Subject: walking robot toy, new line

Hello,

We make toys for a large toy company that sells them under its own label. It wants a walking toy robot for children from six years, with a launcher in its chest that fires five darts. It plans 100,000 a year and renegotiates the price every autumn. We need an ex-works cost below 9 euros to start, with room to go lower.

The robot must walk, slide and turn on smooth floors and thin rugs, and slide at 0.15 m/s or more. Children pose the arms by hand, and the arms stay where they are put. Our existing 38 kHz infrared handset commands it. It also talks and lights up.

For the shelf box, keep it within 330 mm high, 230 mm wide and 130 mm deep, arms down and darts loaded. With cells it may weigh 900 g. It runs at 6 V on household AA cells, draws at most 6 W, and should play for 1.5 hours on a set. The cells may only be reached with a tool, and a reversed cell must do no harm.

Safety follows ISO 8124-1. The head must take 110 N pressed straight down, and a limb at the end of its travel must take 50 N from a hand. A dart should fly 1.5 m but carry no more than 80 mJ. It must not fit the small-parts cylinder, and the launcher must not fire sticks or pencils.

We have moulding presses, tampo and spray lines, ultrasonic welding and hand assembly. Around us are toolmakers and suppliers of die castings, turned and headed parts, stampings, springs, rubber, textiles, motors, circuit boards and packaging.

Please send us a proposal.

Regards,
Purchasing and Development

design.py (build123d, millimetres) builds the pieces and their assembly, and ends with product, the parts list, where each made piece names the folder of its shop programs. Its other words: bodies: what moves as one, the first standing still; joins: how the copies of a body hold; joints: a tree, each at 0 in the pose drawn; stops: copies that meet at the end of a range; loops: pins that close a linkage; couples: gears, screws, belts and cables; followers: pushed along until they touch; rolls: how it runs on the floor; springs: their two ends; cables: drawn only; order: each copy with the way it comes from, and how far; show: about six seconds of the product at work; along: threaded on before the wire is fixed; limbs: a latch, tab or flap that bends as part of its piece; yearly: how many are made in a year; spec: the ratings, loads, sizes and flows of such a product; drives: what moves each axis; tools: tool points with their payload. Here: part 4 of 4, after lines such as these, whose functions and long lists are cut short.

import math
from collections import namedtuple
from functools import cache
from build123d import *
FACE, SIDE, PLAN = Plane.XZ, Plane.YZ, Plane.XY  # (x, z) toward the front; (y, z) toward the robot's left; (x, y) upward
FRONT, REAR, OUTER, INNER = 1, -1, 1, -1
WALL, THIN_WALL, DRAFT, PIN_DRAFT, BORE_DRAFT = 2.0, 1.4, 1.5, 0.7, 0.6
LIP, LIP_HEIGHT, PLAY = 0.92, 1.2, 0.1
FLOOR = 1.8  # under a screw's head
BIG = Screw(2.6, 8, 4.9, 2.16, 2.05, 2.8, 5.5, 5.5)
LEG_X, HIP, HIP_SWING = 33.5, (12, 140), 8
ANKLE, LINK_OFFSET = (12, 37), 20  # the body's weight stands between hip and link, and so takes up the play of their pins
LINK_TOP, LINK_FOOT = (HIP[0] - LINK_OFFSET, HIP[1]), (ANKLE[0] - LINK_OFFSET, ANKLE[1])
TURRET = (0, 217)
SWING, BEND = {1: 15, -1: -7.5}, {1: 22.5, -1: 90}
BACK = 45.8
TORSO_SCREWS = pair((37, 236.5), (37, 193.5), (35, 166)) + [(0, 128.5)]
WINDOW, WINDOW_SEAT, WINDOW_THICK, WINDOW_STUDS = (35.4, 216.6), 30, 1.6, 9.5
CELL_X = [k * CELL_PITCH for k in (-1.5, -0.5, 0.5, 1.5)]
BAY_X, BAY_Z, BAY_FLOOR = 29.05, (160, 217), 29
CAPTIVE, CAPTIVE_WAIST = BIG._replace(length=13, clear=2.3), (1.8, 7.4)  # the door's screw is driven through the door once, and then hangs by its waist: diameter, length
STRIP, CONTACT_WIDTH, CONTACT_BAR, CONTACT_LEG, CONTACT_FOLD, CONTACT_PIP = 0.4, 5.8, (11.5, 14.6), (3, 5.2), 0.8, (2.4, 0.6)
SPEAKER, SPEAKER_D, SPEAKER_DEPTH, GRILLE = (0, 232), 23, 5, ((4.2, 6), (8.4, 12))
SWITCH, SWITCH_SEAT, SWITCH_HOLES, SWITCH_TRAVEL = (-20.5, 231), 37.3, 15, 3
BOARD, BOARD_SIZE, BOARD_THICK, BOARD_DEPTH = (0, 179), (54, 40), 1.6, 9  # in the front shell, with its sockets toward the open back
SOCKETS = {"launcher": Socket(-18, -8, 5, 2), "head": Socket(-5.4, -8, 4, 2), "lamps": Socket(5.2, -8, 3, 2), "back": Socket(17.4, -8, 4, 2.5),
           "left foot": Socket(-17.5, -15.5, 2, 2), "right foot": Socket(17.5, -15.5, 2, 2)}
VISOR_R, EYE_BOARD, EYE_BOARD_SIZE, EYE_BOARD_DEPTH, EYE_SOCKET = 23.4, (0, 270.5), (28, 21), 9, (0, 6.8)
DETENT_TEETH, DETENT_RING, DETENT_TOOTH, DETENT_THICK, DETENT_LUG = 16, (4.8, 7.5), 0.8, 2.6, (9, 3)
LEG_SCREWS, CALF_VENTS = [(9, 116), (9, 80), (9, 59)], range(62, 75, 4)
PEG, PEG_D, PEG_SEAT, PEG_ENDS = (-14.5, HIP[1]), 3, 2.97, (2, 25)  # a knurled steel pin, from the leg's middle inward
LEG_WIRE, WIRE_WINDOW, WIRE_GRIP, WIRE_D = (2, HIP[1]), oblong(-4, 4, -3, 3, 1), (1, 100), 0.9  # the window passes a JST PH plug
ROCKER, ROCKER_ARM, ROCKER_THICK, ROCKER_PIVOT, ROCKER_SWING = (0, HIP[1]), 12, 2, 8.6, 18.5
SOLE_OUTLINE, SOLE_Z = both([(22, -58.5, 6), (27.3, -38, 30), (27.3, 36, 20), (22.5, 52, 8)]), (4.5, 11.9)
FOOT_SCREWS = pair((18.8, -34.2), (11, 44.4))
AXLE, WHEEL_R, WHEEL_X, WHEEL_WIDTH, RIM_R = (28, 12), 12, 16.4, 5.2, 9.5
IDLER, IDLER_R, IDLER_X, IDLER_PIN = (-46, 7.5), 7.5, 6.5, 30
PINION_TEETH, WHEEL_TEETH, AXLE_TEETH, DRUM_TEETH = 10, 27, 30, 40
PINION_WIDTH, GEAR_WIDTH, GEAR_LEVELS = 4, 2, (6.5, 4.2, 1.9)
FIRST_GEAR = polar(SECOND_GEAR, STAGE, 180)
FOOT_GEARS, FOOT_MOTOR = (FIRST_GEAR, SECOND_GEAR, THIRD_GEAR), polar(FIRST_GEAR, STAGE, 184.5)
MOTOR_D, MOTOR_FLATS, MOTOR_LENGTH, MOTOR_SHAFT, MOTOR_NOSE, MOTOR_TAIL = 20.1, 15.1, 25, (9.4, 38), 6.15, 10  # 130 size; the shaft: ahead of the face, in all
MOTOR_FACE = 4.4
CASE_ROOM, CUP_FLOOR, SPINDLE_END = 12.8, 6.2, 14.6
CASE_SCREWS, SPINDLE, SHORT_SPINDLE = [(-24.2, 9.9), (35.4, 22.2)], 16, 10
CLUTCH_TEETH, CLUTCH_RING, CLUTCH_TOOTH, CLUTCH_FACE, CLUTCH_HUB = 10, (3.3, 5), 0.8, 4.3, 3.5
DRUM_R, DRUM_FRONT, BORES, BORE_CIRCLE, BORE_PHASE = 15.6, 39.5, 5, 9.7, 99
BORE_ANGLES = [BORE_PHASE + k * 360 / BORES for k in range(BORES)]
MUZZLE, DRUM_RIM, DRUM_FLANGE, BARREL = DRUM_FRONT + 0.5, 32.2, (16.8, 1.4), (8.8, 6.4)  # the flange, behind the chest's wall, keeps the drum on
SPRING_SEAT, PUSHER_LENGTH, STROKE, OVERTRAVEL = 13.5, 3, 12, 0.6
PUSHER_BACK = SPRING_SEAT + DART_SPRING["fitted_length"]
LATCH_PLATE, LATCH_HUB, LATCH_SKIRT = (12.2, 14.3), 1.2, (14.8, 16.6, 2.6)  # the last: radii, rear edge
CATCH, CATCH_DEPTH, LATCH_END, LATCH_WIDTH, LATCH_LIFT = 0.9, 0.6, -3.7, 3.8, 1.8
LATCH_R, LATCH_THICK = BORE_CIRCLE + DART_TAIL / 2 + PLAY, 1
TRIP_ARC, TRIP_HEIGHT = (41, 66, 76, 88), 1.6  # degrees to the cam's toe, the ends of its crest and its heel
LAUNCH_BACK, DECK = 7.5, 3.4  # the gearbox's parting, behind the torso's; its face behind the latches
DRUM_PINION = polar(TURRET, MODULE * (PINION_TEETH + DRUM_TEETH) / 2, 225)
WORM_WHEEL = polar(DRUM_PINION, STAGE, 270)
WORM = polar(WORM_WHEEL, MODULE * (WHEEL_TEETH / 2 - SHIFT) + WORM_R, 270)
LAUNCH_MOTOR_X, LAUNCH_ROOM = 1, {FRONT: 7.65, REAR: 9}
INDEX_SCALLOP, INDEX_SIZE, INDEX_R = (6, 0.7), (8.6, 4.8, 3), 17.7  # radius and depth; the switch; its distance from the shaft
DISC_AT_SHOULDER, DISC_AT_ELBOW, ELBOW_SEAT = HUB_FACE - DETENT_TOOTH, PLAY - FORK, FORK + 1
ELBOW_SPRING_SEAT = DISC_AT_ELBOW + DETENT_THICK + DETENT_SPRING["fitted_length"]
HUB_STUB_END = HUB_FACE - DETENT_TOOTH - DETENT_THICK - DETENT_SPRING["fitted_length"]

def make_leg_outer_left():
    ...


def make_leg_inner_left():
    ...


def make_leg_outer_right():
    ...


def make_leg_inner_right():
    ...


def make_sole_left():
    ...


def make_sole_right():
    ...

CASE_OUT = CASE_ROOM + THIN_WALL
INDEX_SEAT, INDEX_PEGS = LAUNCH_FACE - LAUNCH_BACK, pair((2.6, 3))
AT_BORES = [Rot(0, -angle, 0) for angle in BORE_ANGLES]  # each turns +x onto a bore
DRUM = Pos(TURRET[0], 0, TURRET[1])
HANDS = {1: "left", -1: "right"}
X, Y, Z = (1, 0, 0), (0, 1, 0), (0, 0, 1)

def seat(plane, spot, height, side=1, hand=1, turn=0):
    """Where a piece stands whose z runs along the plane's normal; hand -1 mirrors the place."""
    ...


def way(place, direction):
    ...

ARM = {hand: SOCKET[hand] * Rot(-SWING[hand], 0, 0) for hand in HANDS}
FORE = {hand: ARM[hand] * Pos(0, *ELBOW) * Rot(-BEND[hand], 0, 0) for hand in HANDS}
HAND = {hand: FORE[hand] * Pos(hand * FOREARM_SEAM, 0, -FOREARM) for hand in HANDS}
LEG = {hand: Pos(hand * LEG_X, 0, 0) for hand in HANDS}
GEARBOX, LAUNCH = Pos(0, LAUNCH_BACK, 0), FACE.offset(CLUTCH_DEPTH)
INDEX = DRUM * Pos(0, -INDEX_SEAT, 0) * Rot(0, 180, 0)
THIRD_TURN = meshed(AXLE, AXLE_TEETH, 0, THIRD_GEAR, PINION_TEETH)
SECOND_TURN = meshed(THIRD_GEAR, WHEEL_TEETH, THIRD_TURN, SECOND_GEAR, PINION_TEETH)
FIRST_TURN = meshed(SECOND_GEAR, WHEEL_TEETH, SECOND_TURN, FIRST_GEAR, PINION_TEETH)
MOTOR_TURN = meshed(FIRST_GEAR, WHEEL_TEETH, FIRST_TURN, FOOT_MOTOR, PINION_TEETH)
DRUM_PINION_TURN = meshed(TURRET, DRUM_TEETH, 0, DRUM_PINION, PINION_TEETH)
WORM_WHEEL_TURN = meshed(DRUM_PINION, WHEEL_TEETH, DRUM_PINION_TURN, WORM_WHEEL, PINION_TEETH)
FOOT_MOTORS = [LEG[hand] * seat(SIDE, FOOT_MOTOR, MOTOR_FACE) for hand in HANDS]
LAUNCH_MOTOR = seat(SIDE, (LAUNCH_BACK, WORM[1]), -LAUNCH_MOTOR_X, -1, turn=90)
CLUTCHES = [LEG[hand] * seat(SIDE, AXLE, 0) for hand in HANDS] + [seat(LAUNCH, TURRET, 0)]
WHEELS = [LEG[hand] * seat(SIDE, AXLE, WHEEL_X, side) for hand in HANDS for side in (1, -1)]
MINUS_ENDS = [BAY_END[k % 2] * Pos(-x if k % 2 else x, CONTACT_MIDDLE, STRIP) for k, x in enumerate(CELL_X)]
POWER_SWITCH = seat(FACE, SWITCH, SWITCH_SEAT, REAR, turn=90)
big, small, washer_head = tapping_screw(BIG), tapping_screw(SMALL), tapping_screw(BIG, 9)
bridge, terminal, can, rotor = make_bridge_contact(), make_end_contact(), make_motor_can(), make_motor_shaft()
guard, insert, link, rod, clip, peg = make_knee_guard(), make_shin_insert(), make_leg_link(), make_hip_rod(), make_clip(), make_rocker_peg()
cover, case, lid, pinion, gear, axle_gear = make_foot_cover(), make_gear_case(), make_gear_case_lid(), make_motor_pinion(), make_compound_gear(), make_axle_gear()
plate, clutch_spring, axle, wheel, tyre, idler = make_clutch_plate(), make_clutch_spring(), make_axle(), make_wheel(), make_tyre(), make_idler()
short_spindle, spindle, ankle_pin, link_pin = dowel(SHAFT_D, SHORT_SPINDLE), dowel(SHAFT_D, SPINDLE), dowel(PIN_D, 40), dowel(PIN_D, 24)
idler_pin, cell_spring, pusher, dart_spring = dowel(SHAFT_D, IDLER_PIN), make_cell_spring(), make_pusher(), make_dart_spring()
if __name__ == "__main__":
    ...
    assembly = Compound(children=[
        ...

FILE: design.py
        LEG[1] * make_leg_outer_left(),  # Leg outer left-1
        LEG[1] * make_leg_inner_left(),  # Leg inner left-1
        LEG[-1] * make_leg_outer_right(),  # Leg outer right-1
        LEG[-1] * make_leg_inner_right(),  # Leg inner right-1
        *[LEG[hand] * seat(SIDE, spot, FLOOR, OUTER, hand) * big for hand in HANDS for spot in LEG_SCREWS],  # Leg screw
        *[LEG[hand] * seat(SIDE, PEG, sum(PEG_ENDS) / 2, INNER, hand) * peg for hand in HANDS],  # Rocker peg
        *[LEG[hand] * guard for hand in HANDS],  # Knee guard
        *[LEG[hand] * insert for hand in HANDS],  # Shin insert
        *[LEG[hand] * Pos(0, *LINK_FOOT) * link for hand in HANDS],  # Leg link
        *[LEG[hand] * seat(SIDE, ANKLE, -20) * ankle_pin for hand in HANDS],  # Ankle pin
        *[LEG[hand] * seat(SIDE, LINK_FOOT, -12) * link_pin for hand in HANDS],  # Link pin
        *[LEG[hand] * cover for hand in HANDS],  # Foot cover
        LEG[1] * make_sole_left(),  # Sole left-1
        LEG[-1] * make_sole_right(),  # Sole right-1
        *[LEG[hand] * seat(PLAN, spot, FLOOR - SOLE_Z[1], -1) * big for hand in HANDS for spot in FOOT_SCREWS],  # Foot screw
        *[LEG[hand] * case for hand in HANDS],  # Gear case
        *[LEG[hand] * lid for hand in HANDS],  # Gear case lid
        *[LEG[hand] * seat(SIDE, spot, CASE_OUT) * small for hand in HANDS for spot in CASE_SCREWS],  # Case screw
        *[place * can for place in FOOT_MOTORS + [LAUNCH_MOTOR]],  # Motor
        *[place * rotor for place in FOOT_MOTORS + [LAUNCH_MOTOR]],  # Motor shaft
        *[LEG[hand] * seat(SIDE, FOOT_MOTOR, CASE_ROOM - 0.2 - PINION_WIDTH, turn=MOTOR_TURN) * pinion for hand in HANDS],  # Motor pinion
        *[LEG[hand] * seat(SIDE, FIRST_GEAR, SPINDLE_END - SHORT_SPINDLE) * short_spindle for hand in HANDS],  # Short spindle
        GEARBOX * seat(FACE, DRUM_PINION, PLAY - LAUNCH_ROOM[REAR]) * short_spindle,  # Short spindle-3
        *[LEG[hand] * seat(SIDE, spot, SPINDLE_END - SPINDLE) * spindle for hand in HANDS for spot in FOOT_GEARS[1:]],  # Long spindle
        *[LEG[hand] * seat(SIDE, spot, level, turn=turn) * gear for hand in HANDS for spot, level, turn in zip(FOOT_GEARS, GEAR_LEVELS, (FIRST_TURN, SECOND_TURN, THIRD_TURN))],  # Compound gear
        *[seat(LAUNCH, spot, level, turn=turn) * gear for spot, level, turn in zip((WORM_WHEEL, DRUM_PINION), GEAR_LEVELS[1:], (WORM_WHEEL_TURN, DRUM_PINION_TURN))],  # Compound gear
        *[place * axle_gear for place in CLUTCHES[:2]],  # Axle gear
        *[place * Rot(flip, 0, 0) * Pos(0, 0, -CLUTCH_FACE) * plate for place in CLUTCHES for flip in (0, 180)],  # Clutch plate
        *[place * Pos(0, 0, -CLUTCH_FACE) * clutch_spring for place in CLUTCHES],  # Clutch spring
        *[place * axle for place in CLUTCHES[:2]],  # Axle
        *[LEG[hand] * seat(SIDE, IDLER, -IDLER_PIN / 2) * idler_pin for hand in HANDS],  # Idler pin
        *[place * wheel for place in WHEELS],  # Wheel
        *[place * tyre for place in WHEELS],  # Tyre
        *[LEG[hand] * seat(SIDE, IDLER, IDLER_X, side) * idler for hand in HANDS for side in (1, -1)],  # Idler
    ])


# ---------------------------------------------------------------- the product

RED, BLACK, WHITE = "#e3171d plastic", "#232325 plastic", "#eeeae0 plastic"


def made(material, finish, *names, **more):
    return {name: {"folder": name.lower().replace(" ", "_"), "material": material, "finish": finish, **more} for name in names}


def bought(what, *names, **more):
    return {name: {"bought": what, **more} for name in names}


def handed(*names):
    return [f"{name} {side}" for name in names for side in HANDS.values()]


def copies(name, *numbers):
    return [f"{name}-{n}" for n in numbers]


def share(name, each, k):
    """The copies that belong to the k-th of several like groups."""
    return copies(name, *range(each * (k - 1) + 1, each * k + 1))


def hinge(name, on, at, axis, moves=None, **more):
    return {"name": name, "type": "hinge", "on": on, "moves": moves or name, "at": list(at), "axis": list(axis), **more}


def slide(name, on, at, axis, travel, **more):
    return {"name": name, "type": "slide", "on": on, "moves": name, "at": list(at), "axis": list(axis), "range": travel, **more}


def put(names, direction=None, travel=30, **more):
    return {"put": [names] if isinstance(names, str) else names, **({"from": list(direction), "travel": travel} if direction else {}), **more}


def group(name, *steps):
    return {"group": name, "steps": list(steps)}


def spot_of(place, *point):
    return list((place * Pos(*point)).position)


MOTOR = "brushed DC motor, 130 size, 6 V 2 W, 9000 rpm at 1 mN m, with knurled shaft and suppression capacitor"
pieces = {
    **made("ABS", RED, "Torso front", "Torso rear", "Battery door", "Helmet front", "Helmet rear", "Drum", "Shin insert",
           *handed("Shoulder cap", "Forearm outer", "Forearm inner", "Leg outer", "Leg inner", "Sole")),
    **made("ABS", BLACK, "Upper arm outer", "Upper arm inner", "Foot cover", "Launcher case", "Launcher lid",
           *handed("Waist pod", "Cheek trim", "Armour front", "Armour rear", "Fist outer", "Fist inner")),
    **made("ABS", BLACK, "Knee guard", set=True),
    **made("ABS", "#c4bcbe paint", "Turret ring", set=True),
    **made("PC", "#62676a plastic", "Chest window", set=True),  # smoked and translucent, like the visor
    **made("PC", "#2a2429 plastic", "Visor"),
    **made("PC", "#62676a plastic", "Temple stud"),
    **made("acetal (POM)", WHITE, "Shoulder hub", "Detent disc", "Hip yoke", "Leg link", "Motor pinion", "Compound gear", "Axle gear", "Drum gear", "Clutch plate",
           "Worm", "Latch wheel", "Pusher", "Wheel"),
    **made("acetal (POM)", BLACK, "Gear case", "Gear case lid", "Idler"),
    **made("TPE", "black rubber", "Tyre"),
    **made("PP", BLACK, "Dart"),
    **made("steel DC01", "zinc steel", "Rocker"),
    **made("cold-heading steel C10C", "nickel", "Axle", "Drum shaft"),
    **made("bolt steel 23MnB4", "nickel", "Hip rod", "Rocker peg"),
    **made("spring steel", "steel", "Detent spring", "Clutch spring", "Dart spring"),
    **made("spring steel", "nickel", "Cell spring"),
    **made("steel DC01", "nickel", "Bridge contact", "End contact", set=True),
    **made("FR4", "green", "Main board", "Eye board"),
    **bought("TAPPING 2.6x8", "Torso screw", "Pod screw", "Visor screw", "Mount screw", "Armour screw", "Upper arm screw", "Hub screw", "Forearm screw",
             "Leg screw", "Foot screw"),
    **bought("TAPPING 2.2x6.5", "Switch screw", "Board screw", "Head screw", "Launcher screw", "Fist screw", "Case screw"),
    **bought("washer-head tapping screw 2.6 x 8, head 9", "Spring screw", material="steel", finish="zinc steel", grams=0.8,
             threads=[{"male": True, "d": BIG.d, "pitch": -1.17, "from": [0, 0, 0], "to": [0, 0, -BIG.length]}]),
    **bought("captive tapping screw 2.6 x 13, waist 1.8 x 7.4", "Door screw", material="steel", finish="zinc steel", grams=0.6,
             threads=[{"male": True, "d": BIG.d, "pitch": -1.17, "from": [0, 0, -CAPTIVE_WAIST[1]], "to": [0, 0, -CAPTIVE.length]}]),
    **bought("ISO2338 2x10", "Short spindle"), **bought("ISO2338 2x16", "Long spindle", "Launcher spindle"), **bought("ISO2338 2x30", "Idler pin"),
    **bought("ISO2338 3x40", "Ankle pin"), **bought("ISO2338 3x24", "Link pin"), **bought("DIN6799 3.2", "Hip clip"),
    **bought("CELL AA", "Cell", grams=23), **bought("LED 3", "Chest lamp"),
    **bought(MOTOR, "Motor", material="steel", finish="zinc steel", grams=16),
    **bought(MOTOR, "Motor shaft", material="steel", finish="steel", grams=0.9),
    **bought("speaker 23 mm, 8 ohm 0.5 W", "Speaker", material="ABS", finish="black plastic", grams=4),
    **bought("slide switch, 3 A at 6 V DC, with ears drilled 15 apart", "Power switch", material="steel", finish="zinc steel", grams=1),
    **bought("slide switch, 3 A at 6 V DC, with ears drilled 15 apart", "Power switch knob", material="PA6", finish="black plastic", grams=0.2),
    **bought("sprung detector switch, 5 V 10 mA", "Index switch", material="PA6", finish="black plastic", grams=0.2),
    **bought("sprung detector switch, 5 V 10 mA", "Index plunger", material="PA6", finish="white plastic", grams=0.02),
}

FOOT_RATIO = AXLE_TEETH / PINION_TEETH * (WHEEL_TEETH / PINION_TEETH) ** 3  # 59 to 1
LAUNCH_RATIO = DRUM_TEETH / PINION_TEETH * WHEEL_TEETH / PINION_TEETH * WHEEL_TEETH  # 292 to 1
MOTOR_RPM = 9000
STEP = WHEEL_TEETH / PINION_TEETH
JAW_X = ROCKER_ARM * math.cos(math.radians(ROCKER_SWING))

bodies = {"torso": ["Torso front-1"]}
joints, stops, loops, couples, followers, drives, springs, joins, order = [], [], [], [], [], [], [], [], []


def wire(colour, *stretches, d=WIRE_D):
    """A wire through the points of each (body, points) in turn."""
    path = [(body, Vector(point)) for body, points in stretches for point in points]
    heading = lambda k: list(((path[min(k + 1, len(path) - 1)][1] - path[k][1]).normalized()
                              + (path[k][1] - path[max(k - 1, 0)][1]).normalized() if 0 < k < len(path) - 1 else path[max(k, 1)][1] - path[max(k, 1) - 1][1]).normalized())
    return {"d": d, "finish": f"{colour} plastic", "through": [[body, list(point), heading(k)] for k, (body, point) in enumerate(path)]}


def plug(name, pin):
    """The last two points of a wire that ends on a pin, counted from 0, of one of the main board's sockets."""
    u, v, pins, pitch = SOCKETS[name]
    return [(BOARD[0] - u - (pin - (pins - 1) / 2) * pitch, BOARD_THICK - BOARD_DEPTH + lift, BOARD[1] + v) for lift in (9, 0)]


def beside(points, dx=0, dy=0, dz=0):
    return [(x + dx, y + dy, z + dz) for x, y, z in points]


# Supply: four AA cells give 6 V through the slide switch and a resettable fuse. By a shunt on the main board, the controller limits the draw to 1 A and cuts off a stalled motor. Ribs in the bay keep a reversed cell off its contact.
#   6 V: a dual bridge to the two foot motors (0.35 A each), each behind a 0.5 A resettable fuse that opens on a stall (1.2 A); a MOSFET with its diode to the launcher motor;
#        a transistor to the speaker; a transistor to the two chest lamps. The controller ramps a foot up over 0.3 s, and brakes the foot that stands.
#   3.3 V, 50 mA, from the regulator, behind a diode and its own reservoir: the controller, the index switch's input, and the infrared receiver and eye lamps by the head lead.
# The slide switch is the stop: it cuts all three motors. The arms have no wires. The infrared handset that commands the robot is a product of its own
# All leads are plugged in while the front shell lies open; that from the back shell is long enough to lay the shell beside it, and folds away under the launcher.
TAG, SWITCH_PIN = (BAY_FLOOR - FLOOR - STRIP, BAY_Z[1] - 3), (SWITCH[0], SWITCH_SEAT - 6)
SERVICE_LOOP = [(-15, 23, 203), (-15, 23, 180), (-13, 22, 168), (-4, 21, 163), (13, 20, 163), (20, 16, 164.5), (14, 11.5, 166), (-4, 10.5, 165.5), (-14, 9, 169.5)]
BACK_LEADS = [("red", [(*SWITCH_PIN, SWITCH[1] - 3), (-20, 26, 225), (-17, 22, 216)]),
              ("black", [(CELL_X[-1], *TAG), (19, 25.6, 208), (8, 25.6, 205.5), (-8, 25.4, 206)]),
              *((colour, [(x, BACK - WALL - 2.8, SPEAKER[1]), (x - 1.5, 35, 231), (-10 + 0.3 * x, 28, 228), (-13.5 + 0.1 * x, 23.6, 218)]) for colour, x in (("white", -9), ("green", 9)))]
cables = [wire("red", ("torso", [(CELL_X[0], *TAG), (-22.6, 24.5, 219), (-22, 26, 229), (*SWITCH_PIN, SWITCH[1])]))]
cables += [wire(colour, ("torso", start + beside(SERVICE_LOOP, *[0.7 * (pin - 1.5)] * 3) + plug("back", pin))) for pin, (colour, start) in enumerate(BACK_LEADS)]
HEAD_LEAD = [(2, 3, 273), (5.5, 2, 265), (6.5, 0, 257), (5, 1, 246), (6, 9, 238), (10.5, 21, 232), (11.5, 22.2, 215), (9, 22.2, 186), (6.5, 20, 174.5)]
for pin, colour in enumerate(("red", "black", "yellow", "blue")):  # 3.3 V, return, receiver, eye lamps
    x = 2 * pin - 3
    at_eyes = [(x, y, EYE_BOARD[1] + EYE_SOCKET[1]) for y in (-EYE_BOARD_DEPTH, -2.5)]
    cables.append(wire(colour, ("torso", at_eyes + beside(HEAD_LEAD, math.copysign(0.45, x), 0.9 * (abs(x) - 2) / 2) + [(5.4 - 0.6 * x, 9, 171.6), *plug("head", pin)]), d=0.8))
for pin, (colour, side) in enumerate((("red", -1), ("black", 1))):
    tag, y = (LAUNCH_MOTOR_X + MOTOR_LENGTH + 2, LAUNCH_BACK, WORM[1] + 7.5 * side), LAUNCH_BACK - 2 * pin
    cables += [
        wire(colour, ("torso", [tag, (28.85, y, tag[2] - 2), (28.85, y, 177), (26 - pin, y - 1.5, 173 + pin), *plug("launcher", pin)])),
        wire(colour, ("torso", [(side, -INDEX_SEAT - 1, TURRET[1] - INDEX_R - INDEX_SIZE[1]), (2 + side / 2, -INDEX_SEAT - 0.8, 189), (12 + side / 2, -INDEX_SEAT - 0.8, 176.6),
                                (14 - side, 0.5, 175.2), (15 - side, 4, 173), *plug("launcher", 3 + pin)])),
    ]

for k, (hand, name) in enumerate(HANDS.items(), 1):
    out, back = (hand, 0, 0), (-hand, 0, 0)
    upper, fore = f"{name} upper arm", f"{name} forearm"
    leg_body, foot, link_body, axle_body, motor_body = (f"{name} {part}" for part in ("leg", "foot", "link", "axle", "motor"))
    gear_bodies, gears, idler_bodies = [f"{name} gear {n}" for n in (1, 2, 3)], share("Compound gear", 3, k), [f"{name} idler {n}" for n in (1, 2)]
    armour_halves, fist_halves = [f"Armour front {name}-1", f"Armour rear {name}-1"], [f"Fist outer {name}-1", f"Fist inner {name}-1"]
    forearm_halves, leg_halves = [f"Forearm outer {name}-1", f"Forearm inner {name}-1"], [f"Leg outer {name}-1", f"Leg inner {name}-1"]
    plates, wheels, tyres, idlers = (share(piece, 2, k) for piece in ("Clutch plate", "Wheel", "Tyre", "Idler"))
    in_foot = lambda spot: (hand * LEG_X, *spot)
    bodies |= {
        upper: [*armour_halves, *share("Armour screw", 2, k), f"Shoulder cap {name}-1", *share("Upper arm screw", 2, k),
                *(f"{piece}-{k}" for piece in ("Upper arm outer", "Upper arm inner", "Shoulder hub", "Hub screw", "Spring screw"))],
        f"{name} shoulder detent": [f"Detent disc-{k}"],
        fore: [*forearm_halves, *fist_halves, *share("Forearm screw", 2, k), f"Fist screw-{k}", f"Detent spring-{k + 2}"],
        f"{name} elbow detent": [f"Detent disc-{k + 2}"],
        leg_body: [*leg_halves, *share("Leg screw", 3, k), f"Knee guard-{k}", f"Shin insert-{k}", f"Rocker peg-{k}"],
        link_body: [f"Leg link-{k}"],
        foot: [f"Sole {name}-1", *share("Foot screw", 4, k), *share("Case screw", 2, k), *share("Long spindle", 2, k),
               *(f"{piece}-{k}" for piece in ("Foot cover", "Gear case", "Gear case lid", "Motor", "Short spindle", "Ankle pin", "Link pin", "Idler pin"))],
        axle_body: [f"Axle-{k}", f"Axle gear-{k}", f"Clutch spring-{k}", *plates, *wheels, *tyres],
        motor_body: [f"Motor shaft-{k}", f"Motor pinion-{k}"],
        **{body: [copy] for body, copy in zip(gear_bodies + idler_bodies, gears + idlers)},
    }
    joints += [
        hinge(f"{name} shoulder", "torso", spot_of(ARM[hand], 0, 0, 0), way(ARM[hand], (-1, 0, 0)), upper, holds_by=[f"Detent disc-{k}", f"Shoulder hub-{k}"]),
        slide(f"{name} shoulder detent", "torso", spot_of(ARM[hand], hand * DISC_AT_SHOULDER, 0, 0), way(ARM[hand], back), [0, DETENT_TOOTH + 0.1]),
        hinge(f"{name} elbow", upper, spot_of(FORE[hand], 0, 0, 0), way(ARM[hand], (-1, 0, 0)), fore, range=[-BEND[hand], 90 - BEND[hand]],
              holds_by=[f"Detent disc-{k + 2}", f"Upper arm inner-{k}"]),
        slide(f"{name} elbow detent", fore, spot_of(FORE[hand], hand * DISC_AT_ELBOW, 0, 0), way(ARM[hand], out), [0, DETENT_TOOTH + 0.1]),
        hinge(f"{name} hip", "torso", in_foot(HIP), (-1, 0, 0), leg_body, range=[-HIP_SWING, HIP_SWING], holds_by="load"),  # the foot's drive swings and holds the leg
        hinge(f"{name} ankle", leg_body, in_foot(ANKLE), X, foot, range=[-HIP_SWING, HIP_SWING]),
        hinge(link_body, "torso", in_foot(LINK_TOP), (-1, 0, 0), range=[-HIP_SWING, HIP_SWING]),
        hinge(axle_body, foot, in_foot(AXLE), X), *(hinge(body, foot, in_foot(IDLER), X) for body in idler_bodies), hinge(motor_body, foot, in_foot(FOOT_MOTOR), X),
        *(hinge(body, foot, in_foot(spot), X) for body, spot in zip(gear_bodies, FOOT_GEARS)),
    ]
    stops += [{"joint": f"{name} hip", "at": end, "between": [leg_halves[1], "Hip rod-2"]} for end in (-HIP_SWING, HIP_SWING)]
    stops += [{"joint": f"{name} elbow", "at": end - BEND[hand], "between": [forearm_halves[0], f"Upper arm outer-{k}"]} for end in (0, 90)]
    loops += [{"between": [link_body, foot], "at": list(in_foot(LINK_FOOT)), "axis": X},
              # The peg swings on an arc between the rocker's round jaws
              {"between": ["rocker", leg_body], "type": "slot", "at": [hand * JAW_X, *PEG], "axis": X, "along": [hand * (HIP[0] - PEG[0]) / JAW_X, 1, 0]}]
    couples += [{"follows": gear_bodies[2], "drive": axle_body, "ratio": -AXLE_TEETH / PINION_TEETH, "between": [gears[2], f"Axle gear-{k}"]},
                {"follows": gear_bodies[1], "drive": gear_bodies[2], "ratio": -STEP, "between": [gears[1], gears[2]]},
                {"follows": gear_bodies[0], "drive": gear_bodies[1], "ratio": -STEP, "between": [gears[0], gears[1]]},
                {"follows": motor_body, "drive": gear_bodies[0], "ratio": -STEP, "between": [f"Motor pinion-{k}", gears[0]]}]
    followers += [{"joint": f"{name} shoulder detent", "between": [f"Detent disc-{k}", f"Shoulder hub-{k}"], "toward": -1},
                  {"joint": f"{name} elbow detent", "between": [f"Detent disc-{k + 2}", f"Upper arm inner-{k}"], "toward": -1}]
    springs += [{"copy": f"Detent spring-{k}", "from": [upper, spot_of(ARM[hand], hand * HUB_STUB_END, 0, 0)],
                 "to": [f"{name} shoulder detent", spot_of(ARM[hand], hand * (DISC_AT_SHOULDER - DETENT_THICK), 0, 0)]},
                {"copy": f"Detent spring-{k + 2}", "from": [f"{name} elbow detent", spot_of(FORE[hand], hand * (DISC_AT_ELBOW + DETENT_THICK), 0, 0)],
                 "to": [fore, spot_of(FORE[hand], hand * ELBOW_SPRING_SEAT, 0, 0)]}]
    drives.append({"joint": axle_body, "by": [f"Motor-{k}", f"Motor shaft-{k}"], "rated": 0.035, "peak": 0.1, "speed": round(6 * MOTOR_RPM / FOOT_RATIO)})
    joins += [[copy, f"Axle-{k}", "press"] for copy in plates + wheels] + [[*fit, "press"] for fit in zip(tyres, wheels)]
    joins.append([f"Rocker peg-{k}", leg_halves[1], "press"])
    joins += [[f"Motor pinion-{k}", f"Motor shaft-{k}", "press"], [f"Knee guard-{k}", f"Shin insert-{k}", "stake"], [f"Chest window-{k}", "Torso front-1", "stake"],
              [f"Chest lamp-{k}", "Torso front-1", "glue"], [f"Cheek trim {name}-1", "Helmet front-1", "glue"], [f"Temple stud-{k}", "Helmet front-1", "glue"]]

    for pin, (colour, side) in enumerate((("red", -1), ("black", 1))):
        x, half = hand * LEG_X, side / 2
        cables.append(wire(colour,
                           (foot, beside([(MOTOR_FACE - MOTOR_LENGTH - 1.4, FOOT_MOTOR[0] + 7.5 * side, FOOT_MOTOR[1] + 1), (-22, FOOT_MOTOR[0] + 7.3 * side, 20.4 + side),
                                          (-21.7, -16.7 + half, 22.6), (-18, -16.7 + half, 24), (-12.5, -16.7 + half, 24.4), (-4 * (1 + hand) - 1, -16.2 + half, 27.6),
                                          (-7 * hand + half, -15.8, 39)], x)),
                           (leg_body, beside([(-7 * hand, -13.8, 48), (-8 * hand, -10.5, 58), (-9 * hand, -3, 76), *((-6 * hand, WIRE_GRIP[0], WIRE_GRIP[1] + dz) for dz in (-8, -3, 3, 8)),
                                              (-7 * hand, 1.5, 126)], x + half)
                            + beside([(-8.5 * hand, LEG_WIRE[0], LEG_WIRE[1] - 3), (-14.3 * hand, *LEG_WIRE)], x, half)),
                           ("torso", beside([(14.5 * hand, *LEG_WIRE), (11.5 * hand, 2, 143), (11.5 * hand, 3, 152), (13.5 * hand, 5, 160)], dy=half) + plug(f"{name} foot", pin))))
        lamp_pin = 1 if pin else 1 - hand  # the two lamps share the middle pin
        cables.append(wire(colour, ("torso", [(hand * WINDOW[0] + 1.25 * side, 9.4 - WINDOW_SEAT, WINDOW[1])]
                                    + beside([(33 * hand, -15, 213), (30 * hand, -7, 206), (26 * hand, -4, 198), (25.5 * hand, -4, 181)], half)
                                    + beside([(21 * hand, -4.4, 175.4), (-5.2 + 7 * hand, -4.4, 175.4), (-5.2 + 2.5 * hand, 3, 174.4)], dz=half) + plug("lamps", lamp_pin))))

    arm_out, arm_in, arm_down, arm_back, arm_front = (way(ARM[hand], direction) for direction in (out, back, (0, 0, -1), Y, (0, -1, 0)))
    order += [
        group(f"{name} clutch", put(f"Axle-{k}"), put(plates[0], (-1, 0, 0)), put(f"Clutch spring-{k}", X), put(f"Axle gear-{k}", X), put(plates[1], X)),
        group(f"{name} motor unit", put([f"Motor-{k}", f"Motor shaft-{k}"]), put(f"Motor pinion-{k}", X, 12)),
        *(group(f"{wheel} with tyre", put(wheel), put(tyre, (side, 0, 0), 10)) for wheel, tyre, side in zip(wheels, tyres, (1, -1))),
        group(f"{name} gearbox", put(f"Gear case-{k}"), put(f"@{name} motor unit", (-1, 0, 0), 35),
              put([f"Short spindle-{k}", *share("Long spindle", 2, k), f"Link pin-{k}"], X), put(f"@{name} clutch", X, 40),
              *(put(copy, X, 16) for copy in gears[::-1]), put(f"Leg link-{k}", X, 22), put(f"Gear case lid-{k}", X, 20), put(share("Case screw", 2, k), X, 12),
              *(put(f"@{wheel} with tyre", (side, 0, 0), 10) for wheel, side in zip(wheels, (1, -1)))),
        group(f"{name} idler set", put(f"Idler pin-{k}"), put(idlers[0], X, 20), put(idlers[1], (-1, 0, 0), 20)),
        group(f"{name} shoe", put(f"Sole {name}-1"), put(f"@{name} idler set", Z, 15), put(f"@{name} gearbox", Z, 15), put(f"Foot cover-{k}", Z, 145),
              put(share("Foot screw", 4, k), (0, 0, -1), 20), put(f"Ankle pin-{k}", X, 45)),
        group(f"{name} leg half", put(leg_halves[1]), put(f"Rocker peg-{k}", back, 16)),
        group(f"{name} guard", put(f"Knee guard-{k}"), put(f"Shin insert-{k}", Y, 20)),
        group(f"{name} fist", put(fist_halves[0]), put(fist_halves[1], arm_in, 10), put(f"Fist screw-{k}", arm_in, 22)),
        group(f"{name} lower arm", put(forearm_halves[0]), put(f"@{name} fist", arm_in, 20), put(forearm_halves[1], arm_in, 25), put(share("Forearm screw", 2, k), arm_in, 28),
              put(f"Detent spring-{k + 2}", arm_in, 15), put(f"Detent disc-{k + 2}", arm_in, 8)),
        group(f"{name} hub", put(f"Shoulder hub-{k}"), put(f"Detent disc-{k}", arm_in, 16), put(f"Detent spring-{k}", arm_in, 12), put(f"Spring screw-{k}", arm_in, 12)),
        group(f"{name} inner half", put(f"Upper arm inner-{k}"), put(f"@{name} hub", arm_in, 10), put(f"Hub screw-{k}", arm_out, 20)),
        group(f"{name} arm", put(f"Upper arm outer-{k}"), put(f"@{name} lower arm", arm_down, 40), put(f"@{name} inner half", arm_in, 30),
              put(share("Upper arm screw", 2, k), arm_out, 30),
              put(armour_halves[0], arm_front, 30), put(f"Shoulder cap {name}-1", arm_back, 30), put(armour_halves[1], arm_back, 35), put(share("Armour screw", 2, k), arm_back, 35)),
    ]

DARTS, PUSHERS, DART_SPRINGS = (copies(name, *range(1, BORES + 1)) for name in ("Dart", "Pusher", "Dart spring"))
bodies |= {
    "rocker": ["Rocker-1"],
    "turret": ["Drum-1", "Latch wheel-1", "Drum shaft-1", "Drum gear-1", "Clutch spring-3", *share("Clutch plate", 2, 3), *DART_SPRINGS],
    "drum pinion": ["Compound gear-8"], "worm wheel": ["Compound gear-7"], "launcher motor": ["Motor shaft-3", "Worm-1"],
    "index plunger": ["Index plunger-1"], "power switch": ["Power switch knob-1"],
    **{f"{name} {n}": [copy] for name, members in (("dart", DARTS), ("pusher", PUSHERS)) for n, copy in enumerate(members, 1)},
}
FORWARD = (0, -1, 0)
joints += [
    hinge("rocker", "torso", (ROCKER[0], PEG[0], ROCKER[1]), Y, range=[-ROCKER_SWING, ROCKER_SWING]),
    *(hinge(name, "torso", (x, LAUNCH_BACK, z), FORWARD) for name, (x, z) in (("turret", TURRET), ("drum pinion", DRUM_PINION), ("worm wheel", WORM_WHEEL))),
    hinge("launcher motor", "torso", (WORM[0], LAUNCH_BACK, WORM[1]), X),
    slide("index plunger", "torso", spot_of(INDEX, 0, -INDEX_SIZE[2] / 2, INDEX_R), (0, 0, -1), [0, 0.8]),
    slide("power switch", "torso", (SWITCH[0], SWITCH_SEAT, SWITCH[1]), way(POWER_SWITCH, X), [0, SWITCH_TRAVEL]),
]
TRIPS = [(sum(TRIP_ARC[1:3]) / 2 - angle) % 360 for angle in BORE_ANGLES]  # how far the drum has turned when each latch stands on the cam's crest
FLIGHT = 70
limbs = []
for n, (place, trip) in enumerate(zip(AT_BORES, TRIPS), 1):
    on_bore = lambda depth, radius=BORE_CIRCLE, across=0: spot_of(DRUM * place, radius, -depth, across)
    corners = [on_bore(depth, radius, side * (LATCH_WIDTH / 2 + 0.02)) for depth in (LATCH_PLATE[0] - PLAY, LATCH_END - PLAY)
               for radius in (LATCH_R - 1, LATCH_R + LATCH_THICK + PLAY) for side in (1, -1)]
    limbs.append({"name": f"latch {n}", "of": "Latch wheel-1", "box": [[end(values) for values in zip(*corners)] for end in (min, max)],
                  "at": on_bore(LATCH_PLATE[0], LATCH_R + LATCH_THICK / 2), "axis": way(place, (0, 0, -1)), "range": [0, 8]})
    joints += [slide(f"dart {n}", "turret", on_bore(MUZZLE), FORWARD, [-OVERTRAVEL, FLIGHT], comes_out=True, holds_by=[f"Dart-{n}", "Latch wheel-1"], after={"turret": trip}),
               slide(f"pusher {n}", "turret", on_bore(PUSHER_BACK), FORWARD, [-OVERTRAVEL, STROKE])]
    stops += [{"joint": f"dart {n}", "at": -OVERTRAVEL, "between": [f"Dart-{n}", "Drum-1"]}, {"joint": f"pusher {n}", "at": STROKE, "between": [f"Pusher-{n}", "Drum-1"]}]
    followers += [{"joint": f"latch {n}", "between": [f"latch {n}", "Launcher case-1"], "toward": -1}, {"joint": f"pusher {n}", "between": [f"Pusher-{n}", f"Dart-{n}"], "toward": 1}]
    springs.append({"copy": f"Dart spring-{n}", "from": ["turret", on_bore(SPRING_SEAT)], "to": [f"pusher {n}", on_bore(PUSHER_BACK)]})
couples += [{"follows": "drum pinion", "drive": "turret", "ratio": -DRUM_TEETH / PINION_TEETH, "between": ["Compound gear-8", "Drum gear-1"]},
            {"follows": "worm wheel", "drive": "drum pinion", "ratio": -STEP, "between": ["Compound gear-7", "Compound gear-8"]},
            {"follows": "launcher motor", "drive": "worm wheel", "ratio": -WHEEL_TEETH, "between": ["Worm-1", "Compound gear-7"]}]
followers.append({"joint": "index plunger", "between": ["Index plunger-1", "Latch wheel-1"], "toward": -1})
drives.append({"joint": "turret", "by": ["Motor-3", "Motor shaft-3"], "rated": 0.085, "peak": 0.12, "speed": round(6 * MOTOR_RPM / LAUNCH_RATIO)})  # the clutch slips above the peak
CONTACTS = copies("Bridge contact", 1, 2, 3) + copies("End contact", 1, 2)
joins += [[copy, "Drum shaft-1", "press"] for copy in ["Drum-1", "Latch wheel-1", *share("Clutch plate", 2, 3)]] + [[copy, "Torso rear-1", "stake"] for copy in CONTACTS]
MINUS_CONTACTS = copies("Bridge contact", 1, 2, 3) + ["End contact-2"]
joins += [[f"Cell spring-{n}", copy, "solder"] for n, copy in enumerate(MINUS_CONTACTS, 1)]
joins += [[copy, "Hip yoke-1", "press"] for copy in copies("Hip rod", 1, 2)]
joins += [["Worm-1", "Motor shaft-3", "press"], ["Turret ring-1", "Torso front-1", "stake"], ["Speaker-1", "Torso rear-1", "glue"], ["Index switch-1", "Launcher case-1", "glue"]]

order += [
    group("legs", put("Hip yoke-1"), put("Hip rod-1", X, 70), put("Hip rod-2", X, 70),
          *(step for k, (hand, name) in enumerate(HANDS.items(), 1) for step in (
              put(f"@{name} leg half", (hand, 0, 0), 45), put(f"Hip clip-{k}", path=[[0, 0, -5.4], [30 * hand, 0, 0]]), put(f"@{name} shoe", (hand, 0, 0), 60), put(f"@{name} guard", (hand, 0, 0), 30),
              put(f"Leg outer {name}-1", (hand, 0, 0), 30), put(share("Leg screw", 3, k), (hand, 0, 0), 35)))),
    group("head", put("Helmet front-1"), put("Visor-1", Y), put("Eye board-1", Y, 15), put(copies("Visor screw", 1, 2), Y, 20), put("Helmet rear-1", Y),
          put(copies("Head screw", 1, 2), Y, 35),
          put(["Cheek trim left-1", "Cheek trim right-1", *copies("Temple stud", 1, 2)], FORWARD)),
    group("drum clutch", put("Drum shaft-1"), put("Clutch plate-5", Y), put("Clutch spring-3", FORWARD, 50), put("Drum gear-1", FORWARD, 40), put("Clutch plate-6", FORWARD, 40)),
    group("worm drive", put(["Motor-3", "Motor shaft-3"]), put("Worm-1", (-1, 0, 0), 12)),
    group("index unit", put(["Index switch-1", "Index plunger-1"])),
    group("magazine", put("Drum-1"), put(PUSHERS, Y, 15), put(DART_SPRINGS, Y, 15)),
    group("launcher", put("Launcher lid-1"), put(["Launcher spindle-1", "Short spindle-3"], FORWARD), put("@drum clutch", FORWARD, 35), put("Compound gear-8", FORWARD, 20),
          put("Compound gear-7", FORWARD, 20),
          put("@worm drive", FORWARD, 20), put("Launcher case-1", FORWARD, 45), put(copies("Launcher screw", 1, 2), Y, 25), put("@index unit", FORWARD, 35),
          put("Latch wheel-1", FORWARD, 35), put("@magazine", FORWARD, 20)),
    *(group(f"sprung contact {n}", put(copy), put(f"Cell spring-{n}", way(place, Z), 8)) for n, (copy, place) in enumerate(zip(MINUS_CONTACTS, MINUS_ENDS), 1)),
    group("back", put("Torso rear-1"), put("End contact-1", Y, 25), *(put(f"@sprung contact {n}", Y, 25) for n in range(1, len(CELL_X) + 1)), put("Speaker-1", FORWARD, 50),
          put(["Power switch-1", "Power switch knob-1"], FORWARD, 55), put(copies("Switch screw", 1, 2), FORWARD, 50)),
    put("Torso front-1"), put(["Turret ring-1", *copies("Chest window", 1, 2), *(f"{pod}-1" for pod in handed("Waist pod"))], FORWARD, 20), put(copies("Pod screw", 1, 2), Y),
    put(copies("Chest lamp", 1, 2), Y, 35), put("Main board-1", Y, 20), put(copies("Board screw", 1, 2, 3, 4), Y, 20), put("Rocker-1", Y, 20), put("@launcher", Y, 45),
    put(copies("Mount screw", 1, 2, 3), Y, 45),
    put("@head", Y, 60), put("@legs", Y, 90), put("@left arm", Y, 120), put("@right arm", Y, 120), put("@back", Y, 60),
    put(copies("Torso screw", *range(1, len(TORSO_SCREWS) + 1)), Y, 55),
    put(copies("Cell", 1, 3), Y, 20), put(copies("Cell", 2, 4), Y, 20),
    put("Battery door-1", (0, 0.5, -0.87), 15, turn={"at": [0, BACK, BAY_Z[1] - PLAY], "axis": X, "angle": 15}), put("Door screw-1", Y, 16), put(DARTS, FORWARD),
]

STRIDE = 2 * (HIP[1] - ANKLE[1]) * math.sin(math.radians(HIP_SWING))
SHOT = 360 / BORES
product = {
    "name": "Walking toy robot",
    "yearly": 100000,
    "pieces": pieces,
    "bodies": bodies,
    "joins": joins,
    "joints": joints,
    "stops": stops,
    "loops": loops,
    "couples": couples,
    "followers": followers,
    "springs": springs,
    "limbs": limbs,
    "drives": drives,
    "tools": [{"on": f"Fist outer {name}-1", "at": spot_of(HAND[hand], 0, 0, -25), "payload_kg": 0} for hand, name in HANDS.items()],
    "rolls": {"along": FORWARD, "wheels": [wheel for k, name in enumerate(HANDS.values(), 1) for wheel in (
        [f"{name} axle", f"Tyre-{2 * k - 1}"], [f"{name} idler 1", f"Idler-{2 * k - 1}"], [f"{name} idler 2", f"Idler-{2 * k}"])]},
    "cables": cables,
    "order": order,
    "show": [
        {"light": True, "move": {"left hip": HIP_SWING, "left shoulder": -30, "right shoulder": 22.5, "roll": STRIDE / 2}, "seconds": 0.6},
        {"move": {"left hip": -HIP_SWING, "left shoulder": 22.5, "right shoulder": -22.5, "roll": 1.5 * STRIDE}, "seconds": 0.8},
        {"move": {"left hip": HIP_SWING, "left shoulder": -22.5, "right shoulder": 22.5, "roll": 2.5 * STRIDE}, "seconds": 0.8},
        {"move": {"left hip": 0, "left shoulder": 67.5, "right shoulder": 90, "left elbow": 45, "right elbow": -67.5, "roll": 3 * STRIDE}, "seconds": 1},
        *(step for n in (5, 4, 3) for step in ({"move": {"turret": TRIPS[n - 1]}, "seconds": 0.45}, {"move": {f"dart {n}": FLIGHT}, "seconds": 0.2})),
        {"move": {"turret": 3 * SHOT, "left shoulder": 0, "right shoulder": 0, "left elbow": 0, "right elbow": 0, "roll": 0}, "seconds": 1.4},
    ],
    "spec": {"size": [204, None, 300], "grams": 760, "volts": 6, "watts": 6, "run_hours": 1.5,
             "loads": [{"on": "Helmet front-1", "newtons": 110, "way": [0, 0, -1]},  # the compression test for toys
                       {"joint": "left hip", "newtons": 50}, {"joint": "left elbow", "newtons": 50}]},  # a hand, against the stops
}
